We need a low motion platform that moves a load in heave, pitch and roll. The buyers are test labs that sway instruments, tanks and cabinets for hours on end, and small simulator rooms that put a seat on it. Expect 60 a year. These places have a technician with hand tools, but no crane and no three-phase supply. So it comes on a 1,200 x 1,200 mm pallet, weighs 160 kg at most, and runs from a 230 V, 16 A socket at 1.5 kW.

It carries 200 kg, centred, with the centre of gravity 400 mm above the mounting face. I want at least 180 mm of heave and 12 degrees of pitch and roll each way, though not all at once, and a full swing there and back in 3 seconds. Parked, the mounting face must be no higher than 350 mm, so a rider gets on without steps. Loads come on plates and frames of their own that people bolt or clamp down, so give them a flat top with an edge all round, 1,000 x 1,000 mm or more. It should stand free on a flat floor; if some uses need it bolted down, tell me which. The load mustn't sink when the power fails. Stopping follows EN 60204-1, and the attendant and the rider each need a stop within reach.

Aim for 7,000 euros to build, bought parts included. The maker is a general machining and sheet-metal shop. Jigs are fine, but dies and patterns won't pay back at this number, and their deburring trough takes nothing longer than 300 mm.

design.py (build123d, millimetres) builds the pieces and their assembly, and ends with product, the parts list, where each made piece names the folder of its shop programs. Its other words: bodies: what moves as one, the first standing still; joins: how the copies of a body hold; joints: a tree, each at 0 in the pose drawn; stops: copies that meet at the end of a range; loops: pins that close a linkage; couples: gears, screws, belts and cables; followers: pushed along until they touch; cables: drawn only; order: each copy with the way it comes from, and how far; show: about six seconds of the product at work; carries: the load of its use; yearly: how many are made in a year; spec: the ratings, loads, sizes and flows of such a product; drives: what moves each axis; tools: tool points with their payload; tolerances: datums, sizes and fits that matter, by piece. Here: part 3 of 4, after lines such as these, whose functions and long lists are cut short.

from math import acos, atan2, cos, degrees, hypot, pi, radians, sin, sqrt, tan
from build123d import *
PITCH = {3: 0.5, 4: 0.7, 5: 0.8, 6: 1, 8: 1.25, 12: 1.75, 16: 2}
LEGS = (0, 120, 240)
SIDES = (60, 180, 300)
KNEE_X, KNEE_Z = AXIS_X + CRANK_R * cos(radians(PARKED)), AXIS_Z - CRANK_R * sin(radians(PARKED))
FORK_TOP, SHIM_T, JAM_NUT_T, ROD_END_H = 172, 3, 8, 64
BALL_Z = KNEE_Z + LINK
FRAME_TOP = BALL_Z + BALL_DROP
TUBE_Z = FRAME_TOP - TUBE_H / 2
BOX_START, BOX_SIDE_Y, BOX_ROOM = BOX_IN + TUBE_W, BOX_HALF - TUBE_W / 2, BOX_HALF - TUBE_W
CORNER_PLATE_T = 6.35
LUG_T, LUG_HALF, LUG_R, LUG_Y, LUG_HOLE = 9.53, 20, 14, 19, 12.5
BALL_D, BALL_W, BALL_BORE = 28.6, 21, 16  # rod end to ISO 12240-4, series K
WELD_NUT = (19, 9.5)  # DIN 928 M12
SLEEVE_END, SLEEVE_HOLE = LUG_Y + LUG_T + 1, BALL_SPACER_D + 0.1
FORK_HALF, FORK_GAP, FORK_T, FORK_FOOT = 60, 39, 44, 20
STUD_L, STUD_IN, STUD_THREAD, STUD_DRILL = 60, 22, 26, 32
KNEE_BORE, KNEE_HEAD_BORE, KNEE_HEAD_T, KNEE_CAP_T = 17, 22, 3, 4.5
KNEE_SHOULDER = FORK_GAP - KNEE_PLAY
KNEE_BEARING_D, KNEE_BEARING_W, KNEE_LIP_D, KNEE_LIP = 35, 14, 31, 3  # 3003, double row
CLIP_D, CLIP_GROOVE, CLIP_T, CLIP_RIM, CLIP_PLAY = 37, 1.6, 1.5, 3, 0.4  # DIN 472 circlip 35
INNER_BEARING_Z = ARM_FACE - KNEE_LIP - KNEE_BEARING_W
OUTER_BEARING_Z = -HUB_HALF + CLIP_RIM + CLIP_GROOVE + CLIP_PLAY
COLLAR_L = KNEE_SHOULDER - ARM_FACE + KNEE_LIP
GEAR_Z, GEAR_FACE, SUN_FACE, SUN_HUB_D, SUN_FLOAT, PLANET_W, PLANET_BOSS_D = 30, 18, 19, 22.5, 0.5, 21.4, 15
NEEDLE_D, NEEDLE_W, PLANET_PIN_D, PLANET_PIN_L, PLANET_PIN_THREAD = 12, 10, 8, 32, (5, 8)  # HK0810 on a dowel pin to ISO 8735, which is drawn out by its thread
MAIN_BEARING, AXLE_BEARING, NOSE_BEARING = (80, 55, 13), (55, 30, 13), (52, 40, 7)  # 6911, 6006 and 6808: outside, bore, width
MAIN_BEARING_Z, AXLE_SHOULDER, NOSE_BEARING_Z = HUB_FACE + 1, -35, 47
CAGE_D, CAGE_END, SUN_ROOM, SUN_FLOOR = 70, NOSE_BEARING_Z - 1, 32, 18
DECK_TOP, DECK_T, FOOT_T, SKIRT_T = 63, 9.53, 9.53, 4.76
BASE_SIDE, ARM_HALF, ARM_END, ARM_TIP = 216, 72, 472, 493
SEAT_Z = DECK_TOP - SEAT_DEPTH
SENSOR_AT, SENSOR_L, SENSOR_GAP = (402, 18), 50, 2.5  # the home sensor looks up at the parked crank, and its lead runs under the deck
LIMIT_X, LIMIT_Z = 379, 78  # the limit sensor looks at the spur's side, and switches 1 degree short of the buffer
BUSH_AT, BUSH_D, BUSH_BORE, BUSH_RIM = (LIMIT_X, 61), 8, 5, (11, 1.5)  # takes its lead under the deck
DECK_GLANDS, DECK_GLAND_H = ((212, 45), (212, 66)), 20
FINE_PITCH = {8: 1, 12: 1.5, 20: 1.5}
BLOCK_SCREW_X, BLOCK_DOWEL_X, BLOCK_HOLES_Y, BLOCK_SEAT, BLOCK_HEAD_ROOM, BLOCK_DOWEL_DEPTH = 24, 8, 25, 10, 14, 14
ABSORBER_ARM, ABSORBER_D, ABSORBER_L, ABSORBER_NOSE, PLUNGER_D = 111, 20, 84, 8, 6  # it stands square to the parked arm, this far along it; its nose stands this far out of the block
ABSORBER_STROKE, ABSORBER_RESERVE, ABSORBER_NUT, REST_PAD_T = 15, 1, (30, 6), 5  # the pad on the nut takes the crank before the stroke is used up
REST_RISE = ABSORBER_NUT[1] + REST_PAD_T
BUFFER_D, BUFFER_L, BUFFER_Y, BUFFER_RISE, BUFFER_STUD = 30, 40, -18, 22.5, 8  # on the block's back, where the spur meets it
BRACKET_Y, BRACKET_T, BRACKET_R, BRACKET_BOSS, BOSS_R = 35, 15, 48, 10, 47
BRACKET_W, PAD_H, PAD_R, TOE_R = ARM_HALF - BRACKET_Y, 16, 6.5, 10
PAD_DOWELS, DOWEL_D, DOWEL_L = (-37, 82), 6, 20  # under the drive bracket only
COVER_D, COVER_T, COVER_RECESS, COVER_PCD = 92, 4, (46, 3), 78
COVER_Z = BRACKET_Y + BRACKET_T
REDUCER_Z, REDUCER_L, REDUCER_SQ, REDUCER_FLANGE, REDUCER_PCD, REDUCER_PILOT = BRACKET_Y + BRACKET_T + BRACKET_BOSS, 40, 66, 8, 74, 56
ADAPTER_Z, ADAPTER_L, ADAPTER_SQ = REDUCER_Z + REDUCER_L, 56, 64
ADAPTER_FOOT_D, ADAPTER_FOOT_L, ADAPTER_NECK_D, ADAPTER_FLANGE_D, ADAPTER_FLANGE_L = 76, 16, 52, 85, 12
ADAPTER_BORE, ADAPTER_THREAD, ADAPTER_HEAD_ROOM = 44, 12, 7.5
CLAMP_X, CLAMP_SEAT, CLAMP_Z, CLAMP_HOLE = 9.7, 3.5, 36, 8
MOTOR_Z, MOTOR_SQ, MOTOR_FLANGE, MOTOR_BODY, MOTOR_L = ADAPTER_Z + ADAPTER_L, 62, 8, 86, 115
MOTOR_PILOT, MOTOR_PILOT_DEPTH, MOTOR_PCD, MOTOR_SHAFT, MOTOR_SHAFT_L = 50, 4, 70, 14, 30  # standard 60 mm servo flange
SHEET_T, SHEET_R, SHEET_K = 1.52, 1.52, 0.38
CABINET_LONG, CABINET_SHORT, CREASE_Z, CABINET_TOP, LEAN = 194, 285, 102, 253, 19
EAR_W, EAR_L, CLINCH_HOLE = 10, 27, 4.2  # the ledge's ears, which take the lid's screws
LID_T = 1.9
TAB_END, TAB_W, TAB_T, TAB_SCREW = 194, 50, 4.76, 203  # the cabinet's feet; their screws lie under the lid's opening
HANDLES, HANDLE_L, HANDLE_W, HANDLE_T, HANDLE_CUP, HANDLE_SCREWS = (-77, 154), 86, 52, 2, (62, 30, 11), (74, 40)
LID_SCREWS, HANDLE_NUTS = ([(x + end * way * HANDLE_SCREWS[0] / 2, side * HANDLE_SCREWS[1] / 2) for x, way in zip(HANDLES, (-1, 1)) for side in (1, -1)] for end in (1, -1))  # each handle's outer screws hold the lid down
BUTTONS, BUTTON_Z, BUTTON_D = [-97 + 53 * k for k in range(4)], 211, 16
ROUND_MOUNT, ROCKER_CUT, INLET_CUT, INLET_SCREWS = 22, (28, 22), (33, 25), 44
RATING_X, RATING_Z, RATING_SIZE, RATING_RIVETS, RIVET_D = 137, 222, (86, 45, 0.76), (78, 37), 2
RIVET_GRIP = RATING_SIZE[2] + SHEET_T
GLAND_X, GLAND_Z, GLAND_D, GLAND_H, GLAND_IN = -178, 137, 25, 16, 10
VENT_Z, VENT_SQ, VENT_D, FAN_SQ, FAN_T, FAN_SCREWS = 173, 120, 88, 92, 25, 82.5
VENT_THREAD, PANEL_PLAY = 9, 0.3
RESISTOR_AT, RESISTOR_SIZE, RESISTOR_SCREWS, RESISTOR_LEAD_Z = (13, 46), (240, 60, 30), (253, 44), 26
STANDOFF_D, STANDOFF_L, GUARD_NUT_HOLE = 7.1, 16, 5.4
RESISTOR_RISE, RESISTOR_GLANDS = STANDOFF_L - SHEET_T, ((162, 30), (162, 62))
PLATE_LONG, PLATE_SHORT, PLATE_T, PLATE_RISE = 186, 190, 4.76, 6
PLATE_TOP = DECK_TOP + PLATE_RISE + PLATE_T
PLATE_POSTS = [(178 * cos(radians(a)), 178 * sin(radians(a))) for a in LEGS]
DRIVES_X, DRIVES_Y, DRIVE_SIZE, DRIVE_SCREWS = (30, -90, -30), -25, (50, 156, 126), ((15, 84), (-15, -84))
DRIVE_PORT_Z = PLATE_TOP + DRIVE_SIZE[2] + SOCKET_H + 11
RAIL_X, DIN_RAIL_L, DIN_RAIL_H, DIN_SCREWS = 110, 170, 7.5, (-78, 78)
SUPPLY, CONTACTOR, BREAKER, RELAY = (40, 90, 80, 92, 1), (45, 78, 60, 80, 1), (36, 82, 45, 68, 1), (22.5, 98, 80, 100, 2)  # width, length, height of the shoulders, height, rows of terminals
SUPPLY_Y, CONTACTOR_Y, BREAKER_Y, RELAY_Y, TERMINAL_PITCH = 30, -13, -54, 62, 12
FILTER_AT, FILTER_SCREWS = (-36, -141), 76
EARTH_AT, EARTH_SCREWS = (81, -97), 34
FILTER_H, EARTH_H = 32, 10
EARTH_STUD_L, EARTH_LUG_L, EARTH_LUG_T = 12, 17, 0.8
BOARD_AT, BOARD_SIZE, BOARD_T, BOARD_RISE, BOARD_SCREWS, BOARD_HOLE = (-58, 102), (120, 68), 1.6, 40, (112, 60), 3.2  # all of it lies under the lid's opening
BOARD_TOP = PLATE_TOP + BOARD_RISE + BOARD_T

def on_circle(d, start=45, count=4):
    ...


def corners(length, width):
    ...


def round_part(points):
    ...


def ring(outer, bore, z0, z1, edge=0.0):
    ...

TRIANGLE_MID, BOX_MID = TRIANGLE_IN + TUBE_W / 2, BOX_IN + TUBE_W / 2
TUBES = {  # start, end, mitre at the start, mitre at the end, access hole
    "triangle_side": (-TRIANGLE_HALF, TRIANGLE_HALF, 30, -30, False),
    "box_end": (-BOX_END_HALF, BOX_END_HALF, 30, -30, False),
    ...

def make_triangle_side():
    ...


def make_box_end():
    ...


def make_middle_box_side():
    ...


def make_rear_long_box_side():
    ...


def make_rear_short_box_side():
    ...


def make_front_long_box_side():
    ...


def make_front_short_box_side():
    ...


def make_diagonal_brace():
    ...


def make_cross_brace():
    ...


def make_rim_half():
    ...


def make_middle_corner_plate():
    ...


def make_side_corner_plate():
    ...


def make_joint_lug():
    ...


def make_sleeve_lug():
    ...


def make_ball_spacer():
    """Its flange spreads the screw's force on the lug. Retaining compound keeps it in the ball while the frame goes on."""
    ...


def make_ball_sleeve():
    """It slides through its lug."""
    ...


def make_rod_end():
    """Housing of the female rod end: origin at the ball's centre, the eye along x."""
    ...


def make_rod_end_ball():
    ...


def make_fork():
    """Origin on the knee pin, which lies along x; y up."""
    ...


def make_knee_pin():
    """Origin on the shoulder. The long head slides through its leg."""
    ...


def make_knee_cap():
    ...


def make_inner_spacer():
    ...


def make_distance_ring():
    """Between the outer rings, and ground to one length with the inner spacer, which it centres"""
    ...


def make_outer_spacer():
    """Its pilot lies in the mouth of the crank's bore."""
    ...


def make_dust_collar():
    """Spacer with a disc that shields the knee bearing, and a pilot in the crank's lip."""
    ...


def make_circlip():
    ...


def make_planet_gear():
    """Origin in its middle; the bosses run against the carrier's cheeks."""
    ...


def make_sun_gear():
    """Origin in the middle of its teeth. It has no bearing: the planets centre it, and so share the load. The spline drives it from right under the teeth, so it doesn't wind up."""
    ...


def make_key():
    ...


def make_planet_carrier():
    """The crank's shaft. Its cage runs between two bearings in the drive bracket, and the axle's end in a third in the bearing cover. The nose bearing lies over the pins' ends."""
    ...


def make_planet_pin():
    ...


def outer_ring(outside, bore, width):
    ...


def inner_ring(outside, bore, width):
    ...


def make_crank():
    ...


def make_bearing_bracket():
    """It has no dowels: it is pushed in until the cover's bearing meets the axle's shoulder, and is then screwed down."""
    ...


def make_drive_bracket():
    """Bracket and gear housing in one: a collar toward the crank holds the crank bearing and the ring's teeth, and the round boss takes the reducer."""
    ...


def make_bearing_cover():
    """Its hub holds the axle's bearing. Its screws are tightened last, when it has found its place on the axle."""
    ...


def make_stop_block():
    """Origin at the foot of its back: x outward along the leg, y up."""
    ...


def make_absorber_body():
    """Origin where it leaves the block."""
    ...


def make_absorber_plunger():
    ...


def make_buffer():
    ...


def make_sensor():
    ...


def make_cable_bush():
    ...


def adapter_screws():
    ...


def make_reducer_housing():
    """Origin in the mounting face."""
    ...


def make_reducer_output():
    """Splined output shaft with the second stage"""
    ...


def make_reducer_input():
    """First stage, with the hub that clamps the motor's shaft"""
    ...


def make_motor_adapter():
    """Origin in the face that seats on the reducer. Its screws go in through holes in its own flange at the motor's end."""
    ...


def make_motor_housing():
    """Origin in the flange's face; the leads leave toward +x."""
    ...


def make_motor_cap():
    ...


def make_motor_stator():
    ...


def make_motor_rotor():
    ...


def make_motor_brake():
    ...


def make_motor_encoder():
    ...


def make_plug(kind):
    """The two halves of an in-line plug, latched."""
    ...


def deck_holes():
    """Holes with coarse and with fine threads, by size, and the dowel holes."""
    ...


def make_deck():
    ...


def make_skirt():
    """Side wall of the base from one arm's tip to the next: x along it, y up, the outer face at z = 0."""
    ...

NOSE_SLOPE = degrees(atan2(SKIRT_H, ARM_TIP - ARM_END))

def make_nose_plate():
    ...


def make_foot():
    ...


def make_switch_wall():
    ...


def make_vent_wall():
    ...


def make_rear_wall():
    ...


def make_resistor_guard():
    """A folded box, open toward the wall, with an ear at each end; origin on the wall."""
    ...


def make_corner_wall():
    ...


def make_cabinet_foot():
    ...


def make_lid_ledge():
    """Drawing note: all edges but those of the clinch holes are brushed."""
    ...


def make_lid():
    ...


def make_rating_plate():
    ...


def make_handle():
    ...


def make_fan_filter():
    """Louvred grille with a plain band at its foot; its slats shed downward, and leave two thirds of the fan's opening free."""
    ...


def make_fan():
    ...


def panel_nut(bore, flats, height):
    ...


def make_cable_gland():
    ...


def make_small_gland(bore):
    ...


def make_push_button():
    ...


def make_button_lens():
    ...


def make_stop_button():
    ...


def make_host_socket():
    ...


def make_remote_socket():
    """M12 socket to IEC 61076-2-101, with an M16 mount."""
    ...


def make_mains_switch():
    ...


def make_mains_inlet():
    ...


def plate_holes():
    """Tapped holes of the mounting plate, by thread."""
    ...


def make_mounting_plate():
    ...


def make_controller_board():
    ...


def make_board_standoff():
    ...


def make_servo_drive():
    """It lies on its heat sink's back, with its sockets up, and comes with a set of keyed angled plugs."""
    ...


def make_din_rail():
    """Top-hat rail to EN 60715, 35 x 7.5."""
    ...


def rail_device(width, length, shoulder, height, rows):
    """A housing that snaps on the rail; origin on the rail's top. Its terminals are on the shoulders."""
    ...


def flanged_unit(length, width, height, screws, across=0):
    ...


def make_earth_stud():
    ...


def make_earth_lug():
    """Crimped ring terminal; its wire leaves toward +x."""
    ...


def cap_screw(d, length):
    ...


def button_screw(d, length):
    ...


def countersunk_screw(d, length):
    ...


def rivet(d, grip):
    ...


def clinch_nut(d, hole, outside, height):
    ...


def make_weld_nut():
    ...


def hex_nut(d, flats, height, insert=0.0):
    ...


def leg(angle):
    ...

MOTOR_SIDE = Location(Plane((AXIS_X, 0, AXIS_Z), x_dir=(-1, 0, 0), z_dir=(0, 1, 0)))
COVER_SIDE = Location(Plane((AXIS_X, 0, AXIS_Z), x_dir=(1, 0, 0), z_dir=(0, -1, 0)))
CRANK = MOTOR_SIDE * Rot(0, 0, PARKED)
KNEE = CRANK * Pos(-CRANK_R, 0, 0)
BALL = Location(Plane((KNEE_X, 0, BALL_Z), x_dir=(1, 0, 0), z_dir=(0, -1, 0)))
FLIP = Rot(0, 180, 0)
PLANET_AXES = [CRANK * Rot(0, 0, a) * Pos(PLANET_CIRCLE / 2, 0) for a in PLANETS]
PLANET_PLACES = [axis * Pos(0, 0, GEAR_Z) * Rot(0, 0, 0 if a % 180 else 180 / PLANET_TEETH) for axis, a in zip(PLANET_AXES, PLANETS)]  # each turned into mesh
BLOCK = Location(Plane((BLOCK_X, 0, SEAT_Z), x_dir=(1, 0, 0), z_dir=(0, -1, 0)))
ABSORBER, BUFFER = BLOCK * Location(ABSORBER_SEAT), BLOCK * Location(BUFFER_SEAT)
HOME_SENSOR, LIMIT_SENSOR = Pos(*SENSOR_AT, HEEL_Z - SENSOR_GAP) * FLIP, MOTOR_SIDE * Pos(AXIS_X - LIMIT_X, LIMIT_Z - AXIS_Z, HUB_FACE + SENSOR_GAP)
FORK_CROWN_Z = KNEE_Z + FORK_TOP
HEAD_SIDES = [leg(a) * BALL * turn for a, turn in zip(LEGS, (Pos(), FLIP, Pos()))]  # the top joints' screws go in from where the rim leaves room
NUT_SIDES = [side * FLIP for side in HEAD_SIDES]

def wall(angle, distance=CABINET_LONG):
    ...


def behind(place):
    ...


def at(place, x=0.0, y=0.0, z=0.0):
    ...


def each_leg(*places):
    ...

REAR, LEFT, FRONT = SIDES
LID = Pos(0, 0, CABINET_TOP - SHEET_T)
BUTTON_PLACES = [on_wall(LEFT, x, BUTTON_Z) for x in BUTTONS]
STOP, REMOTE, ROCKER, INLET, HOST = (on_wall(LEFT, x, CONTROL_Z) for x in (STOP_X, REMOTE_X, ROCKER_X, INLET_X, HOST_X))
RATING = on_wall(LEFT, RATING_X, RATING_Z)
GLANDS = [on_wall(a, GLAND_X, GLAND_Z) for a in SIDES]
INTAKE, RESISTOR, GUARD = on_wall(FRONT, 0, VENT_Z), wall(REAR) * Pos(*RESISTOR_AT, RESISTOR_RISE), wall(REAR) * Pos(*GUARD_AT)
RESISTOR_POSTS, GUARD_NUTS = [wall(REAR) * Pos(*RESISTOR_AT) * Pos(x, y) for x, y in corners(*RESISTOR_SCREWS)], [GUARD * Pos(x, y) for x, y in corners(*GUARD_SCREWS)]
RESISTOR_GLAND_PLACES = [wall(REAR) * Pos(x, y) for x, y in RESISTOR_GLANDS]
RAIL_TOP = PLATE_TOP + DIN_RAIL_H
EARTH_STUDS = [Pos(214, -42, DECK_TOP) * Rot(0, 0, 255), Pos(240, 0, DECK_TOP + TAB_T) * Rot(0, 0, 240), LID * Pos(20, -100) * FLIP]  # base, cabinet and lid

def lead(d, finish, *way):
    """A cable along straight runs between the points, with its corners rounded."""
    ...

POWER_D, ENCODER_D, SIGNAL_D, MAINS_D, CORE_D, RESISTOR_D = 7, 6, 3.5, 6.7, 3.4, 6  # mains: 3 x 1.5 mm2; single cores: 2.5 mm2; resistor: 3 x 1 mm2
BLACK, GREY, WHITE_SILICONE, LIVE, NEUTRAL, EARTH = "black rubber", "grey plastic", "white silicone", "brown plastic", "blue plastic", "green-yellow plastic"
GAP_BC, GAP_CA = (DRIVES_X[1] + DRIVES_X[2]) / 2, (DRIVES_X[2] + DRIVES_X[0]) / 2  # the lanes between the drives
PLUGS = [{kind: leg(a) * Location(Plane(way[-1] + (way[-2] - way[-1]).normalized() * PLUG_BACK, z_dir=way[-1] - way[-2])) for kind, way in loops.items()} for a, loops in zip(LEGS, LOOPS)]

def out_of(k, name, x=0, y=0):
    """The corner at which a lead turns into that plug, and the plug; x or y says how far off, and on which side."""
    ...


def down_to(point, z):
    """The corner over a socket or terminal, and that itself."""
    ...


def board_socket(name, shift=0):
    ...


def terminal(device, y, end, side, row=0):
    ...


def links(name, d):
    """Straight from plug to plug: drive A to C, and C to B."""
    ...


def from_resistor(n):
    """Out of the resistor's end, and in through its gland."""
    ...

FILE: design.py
def control_wiring():
    relay = lambda end, side, row=0: terminal(RELAY, RELAY_Y, end, side, row)
    coil, mirror = terminal(CONTACTOR, CONTACTOR_Y, -1, 1), terminal(CONTACTOR, CONTACTOR_Y, 1, -1)
    fan = behind(INTAKE) * Pos(FAN_SQ / 2, -30, FAN_T / 2)
    cables = [
        *links("can", SIGNAL_D), *links("control", SIGNAL_D),
        lead(SIGNAL_D, GREY, *down_to(board_socket("can"), DRIVE_PORT_Z)[::-1], *out_of(1, "can", y=12)),
        lead(SIGNAL_D, GREY, *down_to(terminal(SUPPLY, SUPPLY_Y, -1, -1), 182)[::-1], (60, 44, 182), (56, 100, 160), *down_to(board_socket("supply"), 136)),
        lead(SIGNAL_D, GREY, *down_to(terminal(SUPPLY, SUPPLY_Y, -1, 1), 174)[::-1], *down_to(relay(-1, 1, 1), 174)),
        lead(SIGNAL_D, GREY, at(STOP, z=-32), at(STOP, z=-46), (-112, 100, 190), (110, 86, 190), *down_to(relay(1, 1), 190)),
        lead(SIGNAL_D, GREY, at(REMOTE, z=-18), at(REMOTE, z=-32), (-138, 66, 184), (-100, 78, 196), (110, 81, 196), *down_to(relay(1, 1, 1), 196)),
        lead(SIGNAL_D, GREY, *down_to(mirror, 160)[::-1], (136, -14, 202), *down_to(relay(1, -1, 1), 202)),
        lead(SIGNAL_D, GREY, *down_to(relay(-1, -1), 200)[::-1], (68, 10, 200), *out_of(0, "control", 22)),
        lead(SIGNAL_D, GREY, *down_to(relay(-1, 1), 174)[::-1], (74, 96, 178), (20, 120, 170), *down_to(board_socket("stop"), 148)),
        lead(SIGNAL_D, WHITE_SILICONE, *from_resistor(1), *down_to(board_socket("thermostat"), 146)),
        lead(SIGNAL_D, GREY, *down_to(coil, 188)[::-1], (61, 8, 188), (60, 70, 188), (20, 80, 180), *down_to(board_socket("contactor"), 160)),
        lead(SIGNAL_D, BLACK, at(fan), at(fan, 14), (GAP_CA, -122, 146), (GAP_CA, 90, 140), *down_to(board_socket("fan"), 138)),
        lead(SIGNAL_D, BLACK, at(HOST, z=-22), at(HOST, z=-36), (GAP_BC, -124, 148), (GAP_BC, 84, 142), *down_to(board_socket("host"), 140))]
    for n, place in enumerate(BUTTON_PLACES):
        turn, z = at(place, z=-36), 184 - 5 * n
        lane = [(-120, turn.Y, z), (-120, 64, z)] if n else []
        cables.append(lead(SIGNAL_D, GREY, at(place, z=-24), turn, *lane, *down_to(board_socket("buttons", SIGNAL_D * (1.5 - n)), z)))
    return cables

if __name__ == "__main__":
    triangle_side, box_end, middle_box_side, diagonal_brace, side_corner_plate = make_triangle_side(), make_box_end(), make_middle_box_side(), make_diagonal_brace(), make_side_corner_plate()
    skirt, nose_plate, foot, corner_wall = make_skirt(), make_nose_plate(), make_foot(), make_corner_wall()
    tapped, fine, dowels = deck_holes()
    plate_z = FRAME_TOP - CORNER_PLATE_T

    def copies(part, places):
        return [place * part for place in places]

    assembly = Compound(children=[
        Pos(0, 0, DECK_TOP - DECK_T) * make_deck(),  # Deck-1
        *copies(skirt, [leg(a) * Location(Plane((BASE_SIDE, 0, FOOT_T), x_dir=(0, 1, 0), z_dir=(1, 0, 0))) for a in SIDES]),  # Skirt
        *copies(nose_plate, each_leg(Pos(ARM_END, 0, DECK_TOP - DECK_T) * Rot(0, 0, 90) * Rot(NOSE_SLOPE, 0, 0) * Pos(0, 0, -SKIRT_T))),  # Nose plate
        *copies(foot, each_leg(Pos())),  # Foot
        *copies(make_stop_block(), each_leg(BLOCK)),  # Stop block
        *copies(cap_screw(8, 20), [Pos(x, y, SEAT_Z + BLOCK_SEAT) for x, y in tapped[8][-6:]]),  # Block screw
        *copies(make_absorber_body(), each_leg(ABSORBER)),  # Shock absorber
        *copies(make_absorber_plunger(), each_leg(ABSORBER)),  # Absorber plunger
        *copies(hex_nut(ABSORBER_D, *ABSORBER_NUT), each_leg(ABSORBER)),  # Absorber nut
        *copies(round_part(ring(ABSORBER_NUT[0], ABSORBER_D + 1, ABSORBER_NUT[1], REST_RISE)), each_leg(ABSORBER)),  # Rest pad
        *copies(make_buffer(), each_leg(BUFFER)),  # Buffer

        *copies(make_drive_bracket(), each_leg(MOTOR_SIDE * Pos(0, 0, BRACKET_Y))),  # Drive bracket
        *copies(make_bearing_bracket(), each_leg(COVER_SIDE * Pos(0, 0, BRACKET_Y))),  # Bearing bracket
        *copies(cap_screw(8, 25), [Pos(x, y, SEAT_Z + PAD_H) for x, y in tapped[8][:-6]]),  # Seat screw
        *copies(round_part(ring(DOWEL_D, 0, 0, DOWEL_L, 0.6)), [Pos(x, y, DECK_TOP - DECK_T) for x, y in dowels]),  # Dowel
        *copies(make_planet_carrier(), each_leg(CRANK)),  # Planet carrier
        *copies(make_planet_pin(), each_leg(*[axis * Pos(0, 0, CAGE_END) for axis in PLANET_AXES])),  # Planet pin
        *copies(make_planet_gear(), each_leg(*PLANET_PLACES)),  # Planet gear
        *copies(round_part(ring(NEEDLE_D, PLANET_PIN_D + 0.04, 0.2, 0.2 + NEEDLE_W, 0.3)), each_leg(*[place * end for place in PLANET_PLACES for end in (Pos(), FLIP)])),  # Needle bearing
        *copies(make_sun_gear(), each_leg(CRANK * Pos(0, 0, GEAR_Z))),  # Sun gear
        *copies(outer_ring(*MAIN_BEARING), each_leg(MOTOR_SIDE * Pos(0, 0, MAIN_BEARING_Z))),  # Crank bearing outer ring
        *copies(inner_ring(*MAIN_BEARING), each_leg(MOTOR_SIDE * Pos(0, 0, MAIN_BEARING_Z))),  # Crank bearing inner ring
        *copies(outer_ring(*NOSE_BEARING), each_leg(MOTOR_SIDE * Pos(0, 0, NOSE_BEARING_Z))),  # Nose bearing outer ring
        *copies(inner_ring(*NOSE_BEARING), each_leg(MOTOR_SIDE * Pos(0, 0, NOSE_BEARING_Z))),  # Nose bearing inner ring
        *copies(outer_ring(*AXLE_BEARING), each_leg(COVER_SIDE * Pos(0, 0, -AXLE_SHOULDER))),  # Axle bearing outer ring
        *copies(inner_ring(*AXLE_BEARING), each_leg(COVER_SIDE * Pos(0, 0, -AXLE_SHOULDER))),  # Axle bearing inner ring
        *copies(make_bearing_cover(), each_leg(COVER_SIDE * Pos(0, 0, COVER_Z))),  # Bearing cover
        *copies(button_screw(5, 12), each_leg(*[COVER_SIDE * Pos(x, y, COVER_Z + COVER_T) for x, y in on_circle(COVER_PCD, 0)])),  # Cover screw
        *copies(make_sensor(), each_leg(HOME_SENSOR)),  # Home sensor
        *copies(make_sensor(), each_leg(LIMIT_SENSOR)),  # Limit sensor
        *copies(hex_nut(8, 13, 4), each_leg(Pos(*SENSOR_AT, SEAT_Z), Pos(LIMIT_X, BRACKET_Y, LIMIT_Z) * Rot(90, 0, 0))),  # Sensor nut
        *copies(make_cable_bush(), each_leg(Pos(*BUSH_AT, SEAT_Z))),  # Cable bush
        *copies(make_small_gland(4), each_leg(*[Pos(x, y, DECK_TOP) for x, y in DECK_GLANDS])),  # Deck gland

        *copies(make_reducer_housing(), each_leg(MOTOR_SIDE * Pos(0, 0, REDUCER_Z))),  # Reducer housing
        *copies(make_reducer_output(), each_leg(CRANK * Pos(0, 0, REDUCER_Z))),  # Reducer output shaft
        *copies(make_reducer_input(), each_leg(MOTOR_SIDE * Pos(0, 0, REDUCER_Z))),  # Reducer input hub
        *copies(cap_screw(4, 12), each_leg(MOTOR_SIDE * Pos(CLAMP_X, CLAMP_SEAT, ADAPTER_Z + CLAMP_Z) * Rot(-90, 0, 0))),  # Clamp screw
        *copies(cap_screw(8, 16), each_leg(*[MOTOR_SIDE * Pos(x, y, REDUCER_Z + REDUCER_FLANGE) for x, y in on_circle(REDUCER_PCD)])),  # Reducer screw
        *copies(make_motor_adapter(), each_leg(MOTOR_SIDE * Pos(0, 0, ADAPTER_Z))),  # Motor adapter
        *copies(cap_screw(4, 25), each_leg(*[MOTOR_SIDE * Pos(x, y, ADAPTER_Z + ADAPTER_FOOT_L) for x, y in adapter_screws()])),  # Adapter screw
        *copies(make_motor_housing(), each_leg(MOTOR_SIDE * Pos(0, 0, MOTOR_Z))),  # Motor housing
        *copies(make_motor_stator(), each_leg(MOTOR_SIDE * Pos(0, 0, MOTOR_Z))),  # Motor stator
        *copies(make_motor_rotor(), each_leg(MOTOR_SIDE * Pos(0, 0, MOTOR_Z))),  # Motor rotor
        *copies(make_motor_brake(), each_leg(MOTOR_SIDE * Pos(0, 0, MOTOR_Z))),  # Motor brake
        *copies(make_motor_encoder(), each_leg(MOTOR_SIDE * Pos(0, 0, MOTOR_Z))),  # Motor encoder
        *copies(make_motor_cap(), each_leg(MOTOR_SIDE * Pos(0, 0, MOTOR_Z))),  # Motor cap
        *copies(cap_screw(5, 20), each_leg(*[MOTOR_SIDE * Pos(x, y, MOTOR_Z + MOTOR_FLANGE) for x, y in on_circle(MOTOR_PCD)])),  # Motor screw
        *copies(make_plug("power"), [plugs["power"] for plugs in PLUGS]),  # Motor plug
        *copies(make_plug("encoder"), [plugs["encoder"] for plugs in PLUGS]),  # Encoder plug

        *copies(make_crank(), each_leg(CRANK)),  # Crank
        *copies(make_key(), each_leg(CRANK)),  # Key
        *copies(round_part(ring(KNEE_BEARING_D, 23.4, 0, KNEE_BEARING_W, 0.3)), each_leg(KNEE * Pos(0, 0, INNER_BEARING_Z), KNEE * Pos(0, 0, OUTER_BEARING_Z))),  # Knee bearing outer ring
        *copies(round_part(ring(22.8, KNEE_BORE, 0, KNEE_BEARING_W)), each_leg(KNEE * Pos(0, 0, INNER_BEARING_Z), KNEE * Pos(0, 0, OUTER_BEARING_Z))),  # Knee bearing inner ring
        *copies(make_circlip(), each_leg(KNEE * Pos(0, 0, OUTER_BEARING_Z - CLIP_PLAY - CLIP_T))),  # Circlip
        *copies(make_inner_spacer(), each_leg(KNEE * Pos(0, 0, OUTER_BEARING_Z + KNEE_BEARING_W))),  # Inner spacer
        *copies(make_distance_ring(), each_leg(KNEE * Pos(0, 0, OUTER_BEARING_Z + KNEE_BEARING_W))),  # Distance ring
        *copies(make_outer_spacer(), each_leg(KNEE * Pos(0, 0, -FORK_GAP))),  # Outer spacer
        *copies(make_dust_collar(), each_leg(KNEE * Pos(0, 0, KNEE_SHOULDER - COLLAR_L))),  # Dust collar
        *copies(make_fork(), each_leg(Location(Plane((KNEE_X, 0, KNEE_Z), x_dir=(0, 1, 0), z_dir=(1, 0, 0))))),  # Fork
        *copies(make_knee_pin(), each_leg(KNEE * Pos(0, 0, KNEE_SHOULDER) * FLIP)),  # Knee pin
        *copies(make_knee_cap(), each_leg(KNEE * Pos(0, 0, -FORK_HALF) * FLIP)),  # Knee cap
        *copies(countersunk_screw(6, 16), each_leg(KNEE * Pos(0, 0, -FORK_HALF - KNEE_CAP_T) * FLIP)),  # Knee screw, thread lock
        *copies(round_part(ring(16, 0, -STUD_L, 0, 0.6)), each_leg(Pos(KNEE_X, 0, FORK_CROWN_Z - STUD_IN + STUD_L))),  # Link stud, thread lock
        *copies(round_part(ring(30, 17, 0, SHIM_T)), each_leg(Pos(KNEE_X, 0, FORK_CROWN_Z))),  # Link shim
        *copies(hex_nut(16, 24, JAM_NUT_T), each_leg(Pos(KNEE_X, 0, FORK_CROWN_Z + SHIM_T))),  # Jam nut
        *copies(make_rod_end(), each_leg(Pos(KNEE_X, 0, BALL_Z) * Rot(0, 0, 90))),  # Rod end
        *copies(make_rod_end_ball(), each_leg(BALL)),  # Rod end ball
        *copies(make_ball_spacer(), [side * Pos(0, 0, -BALL_W / 2) for side in HEAD_SIDES]),  # Ball spacer
        *copies(make_ball_sleeve(), [side * Pos(0, 0, -BALL_W / 2) for side in NUT_SIDES]),  # Ball sleeve
        *copies(cap_screw(12, 70), [side * Pos(0, 0, SLEEVE_END) for side in HEAD_SIDES]),  # Joint screw
        *copies(make_weld_nut(), [side * Pos(0, 0, LUG_Y + LUG_T) for side in NUT_SIDES]),  # Joint nut

        *copies(make_rim_half(), [leg(a) * Pos(0, 0, TUBE_Z) for a in (0, 180)]),  # Rim half
        *copies(triangle_side, [leg(a) * Pos(TRIANGLE_MID, 0, TUBE_Z) * Rot(0, 0, 90) for a in SIDES]),  # Triangle side
        *copies(box_end, each_leg(Pos(BOX_MID, 0, TUBE_Z) * Rot(0, 0, 90))),  # Box end
        *copies(middle_box_side, [Pos(0, way * BOX_SIDE_Y, TUBE_Z) for way in (-1, 1)]),  # Middle box side
        leg(120) * Pos(0, BOX_SIDE_Y, TUBE_Z) * make_rear_long_box_side(),  # Rear long box side-1
        leg(120) * Pos(0, -BOX_SIDE_Y, TUBE_Z) * make_rear_short_box_side(),  # Rear short box side-1
        leg(240) * Pos(0, -BOX_SIDE_Y, TUBE_Z) * make_front_long_box_side(),  # Front long box side-1
        leg(240) * Pos(0, BOX_SIDE_Y, TUBE_Z) * make_front_short_box_side(),  # Front short box side-1
        *copies(diagonal_brace, [leg(REAR) * Pos(0, 0, TUBE_Z), leg(FRONT) * Pos(0, 0, TUBE_Z) * Rot(180, 0, 0)]),  # Diagonal brace
        leg(LEFT) * Pos(0, 0, TUBE_Z) * make_cross_brace(),  # Cross brace-1
        Pos(0, 0, plate_z) * make_middle_corner_plate(),  # Middle corner plate-1
        *copies(side_corner_plate, [leg(120) * Pos(0, 0, plate_z), leg(240) * Pos(0, 0, FRAME_TOP) * Rot(180, 0, 0)]),  # Side corner plate
        *copies(make_joint_lug(), [side * Pos(0, 0, LUG_Y) for side in NUT_SIDES]),  # Joint lug
        *copies(make_sleeve_lug(), [side * Pos(0, 0, LUG_Y) for side in HEAD_SIDES]),  # Sleeve lug

        wall(LEFT) * make_switch_wall(),  # Switch wall-1
        wall(FRONT) * make_vent_wall(),  # Vent wall-1
        wall(REAR) * make_rear_wall(),  # Rear wall-1
        *copies(corner_wall, [wall(a, CABINET_SHORT) for a in LEGS]),  # Corner wall
        LID * Pos(0, 0, -SHEET_T) * make_lid_ledge(),  # Lid ledge-1
        *copies(make_cabinet_foot(), each_leg(Pos(0, 0, DECK_TOP))),  # Cabinet foot
        *copies(cap_screw(6, 12), each_leg(Pos(TAB_SCREW, 0, DECK_TOP + TAB_T))),  # Cabinet screw
        LID * make_lid(),  # Lid-1
        *copies(make_handle(), [LID * Pos(x, 0, LID_T) for x in HANDLES]),  # Handle
        *copies(countersunk_screw(3, 10), [LID * Pos(x, y, LID_T + HANDLE_T) for x, y in HANDLE_NUTS] + [INLET * Pos(way * INLET_SCREWS / 2, 0, 3) for way in (-1, 1)]),  # Panel screw
        *copies(hex_nut(3, 5.5, 2.4, 1.6), [LID * Pos(x, y) * FLIP for x, y in HANDLE_NUTS] + [behind(INLET * Pos(way * INLET_SCREWS / 2, 0)) for way in (-1, 1)]),  # Panel nut
        *copies(countersunk_screw(3, 10), [LID * Pos(x, y, LID_T + HANDLE_T) for x, y in LID_SCREWS]),  # Lid screw
        *copies(clinch_nut(3, CLINCH_HOLE, 6.3, 1.5), [behind(LID * Pos(x, y)) for x, y in LID_SCREWS]),  # Clinch nut
        RATING * make_rating_plate(),  # Rating plate-1
        *copies(rivet(RIVET_D, RIVET_GRIP), [RATING * Pos(x, y, RATING_SIZE[2]) for x, y in corners(*RATING_RIVETS)]),  # Plate rivet
        *copies(make_push_button(), BUTTON_PLACES),  # Push button
        *copies(make_button_lens(), BUTTON_PLACES),  # Button lens
        *copies(panel_nut(BUTTON_D, 19, 4), map(behind, (*BUTTON_PLACES, REMOTE))),  # Button nut
        STOP * make_stop_button(),  # Emergency stop button-1
        REMOTE * make_remote_socket(),  # Remote stop socket-1
        HOST * make_host_socket(),  # Host socket-1
        *copies(panel_nut(ROUND_MOUNT, 27, 5), map(behind, (STOP, HOST))),  # Ring nut
        ROCKER * make_mains_switch(),  # Mains switch-1
        INLET * make_mains_inlet(),  # Mains inlet-1
        *copies(make_cable_gland(), GLANDS),  # Cable gland
        *copies(panel_nut(GLAND_D, 30, 6), map(behind, GLANDS)),  # Gland nut
        INTAKE * make_fan_filter(),  # Fan filter-1
        behind(INTAKE) * make_fan(),  # Fan-1
        *copies(cap_screw(4, 35), [behind(INTAKE) * Pos(x, y, FAN_T) for x, y in corners(FAN_SCREWS, FAN_SCREWS)]),  # Fan screw
        *copies(round_part(ring(STANDOFF_D, 4, 0, STANDOFF_L)), [post * Pos(0, 0, -SHEET_T) for post in RESISTOR_POSTS]),  # Resistor standoff
        RESISTOR * flanged_unit(*RESISTOR_SIZE, *RESISTOR_SCREWS),  # Braking resistor-1
        *copies(cap_screw(4, 8), [post * Pos(0, 0, RESISTOR_RISE + 1.5) for post in RESISTOR_POSTS]),  # Resistor screw
        *copies(make_small_gland(6.5), RESISTOR_GLAND_PLACES),  # Resistor gland
        *copies(panel_nut(12, 15, 3), map(behind, RESISTOR_GLAND_PLACES)),  # Resistor gland nut
        GUARD * make_resistor_guard(),  # Resistor guard-1
        *copies(clinch_nut(4, GUARD_NUT_HOLE, 7.9, 2), map(behind, GUARD_NUTS)),  # Guard nut
        *copies(cap_screw(4, 8), [nut * Pos(0, 0, SHEET_T) for nut in GUARD_NUTS]),  # Guard screw

        *copies(round_part(ring(12, 6.4, 0, PLATE_RISE)), [Pos(x, y, DECK_TOP) for x, y in PLATE_POSTS]),  # Plate spacer
        Pos(0, 0, PLATE_TOP - PLATE_T) * make_mounting_plate(),  # Mounting plate-1
        *copies(cap_screw(6, 20), [Pos(x, y, PLATE_TOP) for x, y in PLATE_POSTS]),  # Plate screw
        *copies(make_servo_drive(), [Pos(x, DRIVES_Y, PLATE_TOP) for x in DRIVES_X]),  # Servo drive
        Pos(RAIL_X, 0, PLATE_TOP) * make_din_rail(),  # DIN rail-1
        Pos(RAIL_X, SUPPLY_Y, RAIL_TOP) * rail_device(*SUPPLY),  # Power supply-1
        Pos(RAIL_X, CONTACTOR_Y, RAIL_TOP) * rail_device(*CONTACTOR),  # Contactor-1
        Pos(RAIL_X, BREAKER_Y, RAIL_TOP) * rail_device(*BREAKER),  # Circuit breaker-1
        Pos(RAIL_X, RELAY_Y, RAIL_TOP) * rail_device(*RELAY),  # Safety relay-1
        Pos(*FILTER_AT, PLATE_TOP) * flanged_unit(62, 50, FILTER_H, FILTER_SCREWS),  # Mains filter-1
        Pos(*EARTH_AT, PLATE_TOP) * flanged_unit(24, 10, EARTH_H, EARTH_SCREWS),  # Earth terminal-1
        *copies(cap_screw(4, 8), [Pos(x, y, PLATE_TOP + 4) for x, y in plate_holes()[4][:6]]),  # Drive screw
        *copies(cap_screw(4, 6), [Pos(x, y, PLATE_TOP + seat) for (x, y), seat in zip(plate_holes()[4][6:], [1] * 2 + [1.5] * 4)]),  # Unit screw
        *copies(make_earth_stud(), EARTH_STUDS),  # Earth stud
        *copies(make_earth_lug(), [stud * Pos(0, 0, EARTH_LUG_T) for stud in EARTH_STUDS]),  # Earth lug
        *copies(hex_nut(5, 8, 4.7, 1.5), [stud * Pos(0, 0, 2 * EARTH_LUG_T) for stud in EARTH_STUDS]),  # Earth nut
        *copies(make_board_standoff(), [Pos(x, y, PLATE_TOP) for x, y in plate_holes()[3]]),  # Board standoff
        Pos(*BOARD_AT, BOARD_TOP - BOARD_T) * make_controller_board(),  # Controller board-1
        *copies(cap_screw(3, 6), [Pos(x, y, BOARD_TOP) for x, y in plate_holes()[3]]),  # Board screw
    ])

# ================================================================ Product
def made(folder, material="mild steel S235", finish="#2b2e2e paint", **more):
    return {"folder": folder, "material": material, "finish": finish, **more}


def bought(name, finish=None, grams=None, material=None, **more):
    return {k: v for k, v in {"bought": name, "finish": finish, "grams": grams, "material": material, **more}.items() if v is not None}


def thread(d, start, end, male=False, pitch=None):
    return {"male": male, "d": d, "pitch": pitch or PITCH[d], "from": list(start), "to": list(end)}


def names(piece, *numbers):
    return [f"{piece}-{n}" for n in numbers]


def of_leg(piece, k, count=1):
    """The copies of a piece in leg k (1 to 3)."""
    return names(piece, *range((k - 1) * count + 1, k * count + 1))


def put(what, way=None, travel=60, **more):
    step = {"put": [what] if isinstance(what, str) else what, **more}
    return step if way is None else {**step, "from": list(way), "travel": travel}


def way(place, x=0, y=0, z=1):
    return at(place, x, y, z) - at(place)


MOTOR = "AC servo motor 60 mm, 220 V 400 W, 1.27 N m, 3000 rpm (6000 at most), with 24 V brake 2 N m and 17-bit multi-turn absolute encoder"
REDUCER = "two-stage planetary reducer 50:1, 66 mm square, 60 N m rated, 110 N m peak, splined shaft DIN 5480 W16 x 0.8"
BEARINGS = {"Crank bearing": ("ball bearing 6911-2RS C3, 55 x 80 x 13", 110, 75), "Axle bearing": ("ball bearing 6006-2RS C3, 30 x 55 x 13", 72, 44), "Nose bearing": ("ball bearing 6808-2RS C3, 40 x 52 x 7", 19, 14)}
SHOCK_ABSORBER = "self-compensating hydraulic shock absorber M20 x 1.5, stroke 15, 73 J a stroke, for side load to 10 degrees, with return spring"
SENSOR = "inductive proximity sensor M8 x 50, 24 V, NPN, 4 mm"
KNEE_BEARING = "double-row angular contact ball bearing 3003-2RS C3, 17 x 35 x 14"
ROD_END = "female rod end SI16T/K, M16, PTFE lined"
BUTTON = "illuminated push button 16 mm, 24 V"
DARK, BRIGHT, ZINC, WHITE = "blackened steel", "stainless steel", "zinc steel", "white plastic"
MOTOR_PARTS = ("Motor housing", "Motor stator", "Motor rotor", "Motor brake", "Motor encoder", "Motor cap")
REDUCER_PARTS = ("Reducer housing", "Reducer output shaft", "Reducer input hub")

pieces = {
    "Deck": made("deck"), "Skirt": made("skirt"), "Nose plate": made("nose_plate"), "Foot": made("foot"), "Cabinet foot": made("cabinet_foot"),
    "Drive bracket": made("drive_bracket", "alloy steel 42CrMo4"), "Bearing bracket": made("bearing_bracket"), "Bearing cover": made("bearing_cover"),
    "Motor adapter": made("motor_adapter", "aluminium 6061-T6", "#6e2228 paint"),
    "Crank": made("crank", "steel C45"), "Planet carrier": made("planet_carrier", "alloy steel 42CrMo4", DARK), "Fork": made("fork", "steel C45"),
    "Sun gear": made("sun_gear", "case-hardening steel 16MnCr5", "steel"), "Planet gear": made("planet_gear", "case-hardening steel 16MnCr5", "steel"),
    "Knee pin": made("knee_pin", "alloy steel 42CrMo4", ZINC), "Knee cap": made("knee_cap", "steel C45", ZINC),
    "Inner spacer": made("inner_spacer", "steel C45", DARK), "Distance ring": made("distance_ring", "steel C45", DARK), "Outer spacer": made("outer_spacer", "steel C45", DARK), "Dust collar": made("dust_collar", "steel C45", DARK),
    "Ball spacer": made("ball_spacer", "alloy steel 42CrMo4", DARK), "Ball sleeve": made("ball_sleeve", "alloy steel 42CrMo4", DARK), "Stop block": made("stop_block", finish=DARK),
    **{folder.replace("_", " ").capitalize(): made(folder) for folder in (*TUBES, "rim_half", "middle_corner_plate", "side_corner_plate", "joint_lug", "sleeve_lug")},
    **{folder.replace("_", " ").capitalize(): made(folder, "steel DC01") for folder in ("switch_wall", "vent_wall", "rear_wall", "corner_wall", "lid_ledge", "lid", "resistor_guard")},
    "Rating plate": made("rating_plate", "aluminium 5052-H32", "aluminium"),
    "Mounting plate": made("mounting_plate", finish=ZINC),
    "Controller board": made("controller_board", "FR4", "green plastic"),

    # A bought unit is drawn as its main bodies: no balls, seals, teeth, windings, gland seals or filter mats, and the two halves of a plug as one
    "Motor housing": bought(MOTOR, "#232527 paint", 330, "aluminium"), "Motor stator": bought(MOTOR, "copper", 560, "steel"), "Motor rotor": bought(MOTOR, "steel", 380, "steel"),
    "Motor brake": bought(MOTOR, DARK, 280, "steel"), "Motor encoder": bought(MOTOR, "green plastic", 50, "PBT-GF30"), "Motor cap": bought(MOTOR, "#232527 paint", 80, "aluminium"),
    "Reducer housing": bought(REDUCER, "#c9c4ad paint", 750, "steel", threads=[thread(4, (x, y, REDUCER_L), (x, y, REDUCER_L - ADAPTER_THREAD)) for x, y in adapter_screws()]),
    "Reducer output shaft": bought(REDUCER, "steel", 500, "steel"),
    "Reducer input hub": bought(REDUCER, "steel", 170, "steel", threads=[thread(4, (CLAMP_X, -0.75, REDUCER_L + CLAMP_Z), (CLAMP_X, -10, REDUCER_L + CLAMP_Z))]),
    "Key": bought("parallel key DIN 6885 A 14 x 9 x 25", "steel", 22, "steel"),
    **{f"{bearing} {which} ring": bought(name, "steel", grams, "steel") for bearing, (name, *masses) in BEARINGS.items() for which, grams in zip(("outer", "inner"), masses)},
    "Needle bearing": bought("drawn cup needle roller bearing HK0810, 8 x 12 x 10", "steel", 3, "steel"), "Planet pin": bought("hardened and ground dowel pin with internal thread ISO 8735 8 x 32, without vent flat", "steel", 11, "steel"),
    "Knee bearing outer ring": bought(KNEE_BEARING, "steel", 38, "steel"), "Knee bearing inner ring": bought(KNEE_BEARING, "steel", 19, "steel"),
    "Circlip": bought("internal circlip DIN 472 35 x 1.5", DARK, 4, "spring steel", flexible=True),
    "Rod end": bought(ROD_END, ZINC, 185, "steel", threads=[thread(16, (0, 0, -ROD_END_H), (0, 0, 30 - ROD_END_H))]), "Rod end ball": bought(ROD_END, "chrome", 45, "steel"),
    "Shock absorber": bought(SHOCK_ABSORBER, DARK, 140, "steel", threads=[thread(ABSORBER_D, (0, 0, ABSORBER_NOSE), (0, 0, ABSORBER_NOSE - ABSORBER_L), True, FINE_PITCH[20])]), "Absorber plunger": bought(SHOCK_ABSORBER, "chrome", 12, "steel"),
    "Absorber nut": bought("lock nut M20 x 1.5, 30 across flats, 6 thick", DARK, 21, "steel", threads=[thread(ABSORBER_D, (0, 0, 0), (0, 0, ABSORBER_NUT[1]), pitch=FINE_PITCH[20])]),
    "Rest pad": bought("polyurethane washer 30 x 21 x 5, 95 Shore A", "black rubber", 2, "TPU"),

    "Buffer": bought("polyurethane buffer 30 x 40, 90 Shore A, with steel stud M8", "black rubber", 45, "TPU", threads=[thread(8, (0, 0, 0), (0, 0, -BUFFER_STUD), True)]),
    "Link shim": bought("hardened shim pack 17 x 30, 2 to 4 thick in steps of 0.05", DARK, 11, "steel"),
    "Joint nut": bought("square weld nut DIN 928 M12", "#2b2e2e paint", 18, "steel", threads=[thread(12, (0, 0, 0), (0, 0, WELD_NUT[1]))]),
    **{sensor: bought(f"{SENSOR}, {contact}", DARK, 18, "brass", threads=[thread(8, (0, 0, 0), (0, 0, SENSOR_L - 2), True, FINE_PITCH[8])]) for sensor, contact in (("Home sensor", "normally open"), ("Limit sensor", "normally closed"))},
    "Cable bush": bought("press-in cable bush 8 x 5 x 9, with rim", "black plastic", 1, "PA6"),
    "Motor plug": bought("in-line power plug and socket, 6 pole, keyed, 600 V 15 A", WHITE, 12, "PA6"), "Encoder plug": bought("in-line signal plug and socket, 9 pole, keyed, 50 V 1 A", WHITE, 6, "PA6"),
    "Handle": bought("recessed folding handle 86 x 52", BRIGHT, 70, "stainless steel"),
    "Push button": bought(BUTTON, "black plastic", 8, "PC", threads=[thread(BUTTON_D, (0, 0, 0), (0, 0, -12), True, 1)]), "Button lens": bought(BUTTON, WHITE, 1, "PC"),
    "Button nut": bought("panel nut M16 x 1", "black plastic", 1, "PA6", threads=[thread(BUTTON_D, (0, 0, 0), (0, 0, 4), pitch=1)]),
    "Emergency stop button": bought("emergency stop button 22 mm, latching, 2 NC, 24 V 3 A", "#c0281e plastic", 35, "PA6", threads=[thread(ROUND_MOUNT, (0, 0, 0), (0, 0, -14), True, 1)]),
    "Host socket": bought("panel USB-B socket 22 mm", "black plastic", 15, "PA6", threads=[thread(ROUND_MOUNT, (0, 0, 0), (0, 0, -14), True, 1)]),
    "Remote stop socket": bought("panel socket M12, 8 pole, 30 V 2 A", BRIGHT, 18, "brass", threads=[thread(BUTTON_D, (0, 0, 0), (0, 0, -12), True, 1)]),
    "Ring nut": bought("panel nut M22 x 1", "black plastic", 2, "PA6", threads=[thread(ROUND_MOUNT, (0, 0, 0), (0, 0, 5), pitch=1)]),
    "Mains switch": bought("rocker switch, 2 pole, 250 V 16 A, snap-in", "#c0281e plastic", 14, "PA6"),
    "Mains inlet": bought("mains inlet IEC 60320 C20, 250 V 16 A", "black plastic", 20, "PA6"),
    "Cable gland": bought("cable gland M25 with two-hole seal", WHITE, 18, "PA6", threads=[thread(GLAND_D, (0, 0, 0), (0, 0, -GLAND_IN), True, 1.5)]),
    "Deck gland": bought("cable gland M12, 3 to 6.5 mm", "black plastic", 4, "PA6", threads=[thread(12, (0, 0, 0), (0, 0, -8), True, FINE_PITCH[12])]),
    "Gland nut": bought("lock nut M25 x 1.5", WHITE, 3, "PA6", threads=[thread(GLAND_D, (0, 0, 0), (0, 0, 6), pitch=1.5)]),
    "Fan filter": bought("louvred fan filter 120 x 120", "#cfcdc6 plastic", 70, "ABS", threads=[thread(4, (x, y, 0), (x, y, VENT_THREAD)) for x, y in corners(FAN_SCREWS, FAN_SCREWS)]),
    "Fan": bought("fan 92 x 25, 24 V 2.4 W", "black plastic", 95, "PBT-GF30"),
    "Plate spacer": bought("spacer sleeve 6.4 x 12 x 6", ZINC, 4, "steel"),
    "Servo drive": bought("AC servo drive 230 V 750 W, 5.1 A, 15 A peak, CANopen, with safe torque off, brake output and braking chopper", "#3a3d42 plastic", 1100, "aluminium"),
    "DIN rail": bought("DIN rail EN 60715 35 x 7.5 x 170", ZINC, 58, "steel"),
    "Power supply": bought("DIN rail power supply 230 V to 24 V 3.2 A", "#4f78a8 plastic", 420, "PC"),
    "Contactor": bought("DIN rail contactor, 230 V 18 A, coil 24 V, with mirror contact", "#55585c plastic", 350, "PA6"),
    "Safety relay": bought("DIN rail safety relay 24 V, two channels, one instant and three off-delayed contacts 6 A, delay 0.5 s, monitored reset", "#e3c21a plastic", 190, "PA6"),
    "Circuit breaker": bought("DIN rail circuit breaker, 2 pole, 230 V C16", WHITE, 220, "PA6"),
    "Mains filter": bought("mains filter 250 V 16 A", BRIGHT, 250, "steel"),
    "Braking resistor": bought("braking resistor 50 ohm 400 W with thermal switch, aluminium housed, IP54, 265 x 60 x 30", "aluminium", 820, "aluminium"),
    "Resistor gland": bought("brass cable gland M12 with silicone seal, 3 to 6.5 mm", BRIGHT, 14, "brass", threads=[thread(12, (0, 0, 0), (0, 0, -8), True, FINE_PITCH[12])]),
    "Resistor gland nut": bought("brass lock nut M12 x 1.5", BRIGHT, 2, "brass", threads=[thread(12, (0, 0, 0), (0, 0, 3), pitch=FINE_PITCH[12])]),
    "Earth terminal": bought("earth terminal bar, 5 way", "brass", 25, "brass"), "Earth lug": bought("crimp ring terminal M5, 2.5 mm2", "zinc steel", 1, "copper"), "Earth nut": bought("ISO7040 M5"),
    "Earth stud": bought("earthing weld stud M5 x 12, flange 10", "copper", 2, "steel", threads=[thread(5, (0, 0, EARTH_LUG_T), (0, 0, EARTH_STUD_L), True)]),
    "Board standoff": bought("hexagon standoff M3 x 40, male and female", "brass", 8, "brass", threads=[thread(3, (0, 0, 0), (0, 0, -6), True), thread(3, (0, 0, BOARD_RISE), (0, 0, BOARD_RISE - 6))]),
    "Sensor nut": bought("thin nut ISO 8675 M8 x 1", DARK, 3, "steel", threads=[thread(8, (0, 0, 0), (0, 0, 4), pitch=FINE_PITCH[8])]),

    # The legs' cap screws are class 12.9 and go in with thread locker; the link stud is class 10.9.
    "Seat screw": bought("ISO4762 M8x25", DARK), "Dowel": bought("ISO2338 6x20", DARK), "Cover screw": bought("ISO7380 M5x12", DARK),
    "Block screw": bought("ISO4762 M8x20", DARK), "Reducer screw": bought("ISO4762 M8x16", DARK), "Adapter screw": bought("ISO4762 M4x25", DARK), "Motor screw": bought("ISO4762 M5x20", DARK),
    "Knee screw, thread lock": bought("ISO10642 M6x16"), "Link stud, thread lock": bought("ROD M16x60"), "Jam nut": bought("ISO4035 M16"),
    "Joint screw": bought("ISO4762 M12x70", DARK), "Cabinet screw": bought("ISO4762 M6x12"), "Plate screw": bought("ISO4762 M6x20"),
    "Panel screw": bought("ISO10642 M3x10", DARK), "Panel nut": bought("ISO10511 M3"), "Fan screw": bought("ISO4762 M4x35"),
    "Resistor standoff": bought("STANDOFF M4x16", BRIGHT), "Resistor screw": bought("ISO4762 M4x8"), "Guard nut": bought("CLINCH M4"), "Guard screw": bought("ISO4762 M4x8"),
    "Lid screw": bought("ISO10642 M3x10", DARK), "Clinch nut": bought("CLINCH M3"), "Plate rivet": bought(f"RIVET {RIVET_D}x{RIVET_GRIP:.2f}", "aluminium"),
    "Clamp screw": bought("ISO4762 M4x12"), "Drive screw": bought("ISO4762 M4x8"), "Unit screw": bought("ISO4762 M4x6"), "Board screw": bought("ISO4762 M3x6"),
}

# Frame, base and cabinet shell are MIG welded; the frame's top and the cabinet's edges are ground flush. The other beads stay, but aren't drawn
BOX_SIDES = [names("Middle box side", 1, 2), ["Rear short box side-1", "Rear long box side-1"], ["Front long box side-1", "Front short box side-1"]]
BOX_RAILS, CORNER_PLATES = names("Rim half", 1, 2, 2), ["Middle corner plate-1", *names("Side corner plate", 1, 2)]
BRACES, BRACE_RAILS = ["Diagonal brace-1", "Cross brace-1", "Diagonal brace-2"], names("Rim half", 1, 2, 1)
LUGS = [[f"Joint lug-{k}", f"Sleeve lug-{k}"] for k in (1, 2, 3)]
LONG_WALLS, WALL_INSERTS = ["Rear wall-1", "Switch wall-1", "Vent wall-1"], [*names("Resistor standoff", 1, 2, 3, 4), *names("Guard nut", 1, 2, 3, 4)]
RAIL_DEVICES = ["Power supply-1", "Contactor-1", "Circuit breaker-1", "Safety relay-1"]
frame_weldment = [*names("Rim half", 1, 2), *names("Triangle side", 1, 2, 3), *names("Box end", 1, 2, 3), *sum(BOX_SIDES, []), *BRACES, *CORNER_PLATES, *sum(LUGS, []), *names("Joint nut", 1, 2, 3)]
bodies = {"base": ["Deck-1"], "frame": frame_weldment + [f"{piece}-{k}" for piece in ("Rod end ball", "Ball spacer", "Ball sleeve", "Joint screw") for k in (1, 2, 3)]}
joins = [["Rim half-1", "Rim half-2", "weld"], *[[f"Earth stud-{n}", piece, "weld"] for n, piece in enumerate(("Deck-1", "Cabinet foot-1", "Lid-1"), 1)]]
joins += [["Mains switch-1", "Switch wall-1", "snap"], *[[nut, "Lid ledge-1", "press"] for nut in names("Clinch nut", 1, 2, 3, 4)]]
joins += [[device, "DIN rail-1", "snap"] for device in RAIL_DEVICES] + [[insert, "Rear wall-1", "press"] for insert in WALL_INSERTS]
joints, loops, couples, followers, drives, stops, leg_steps, leg_fitting, nut_lugs, top_joints = ([] for _ in range(10))
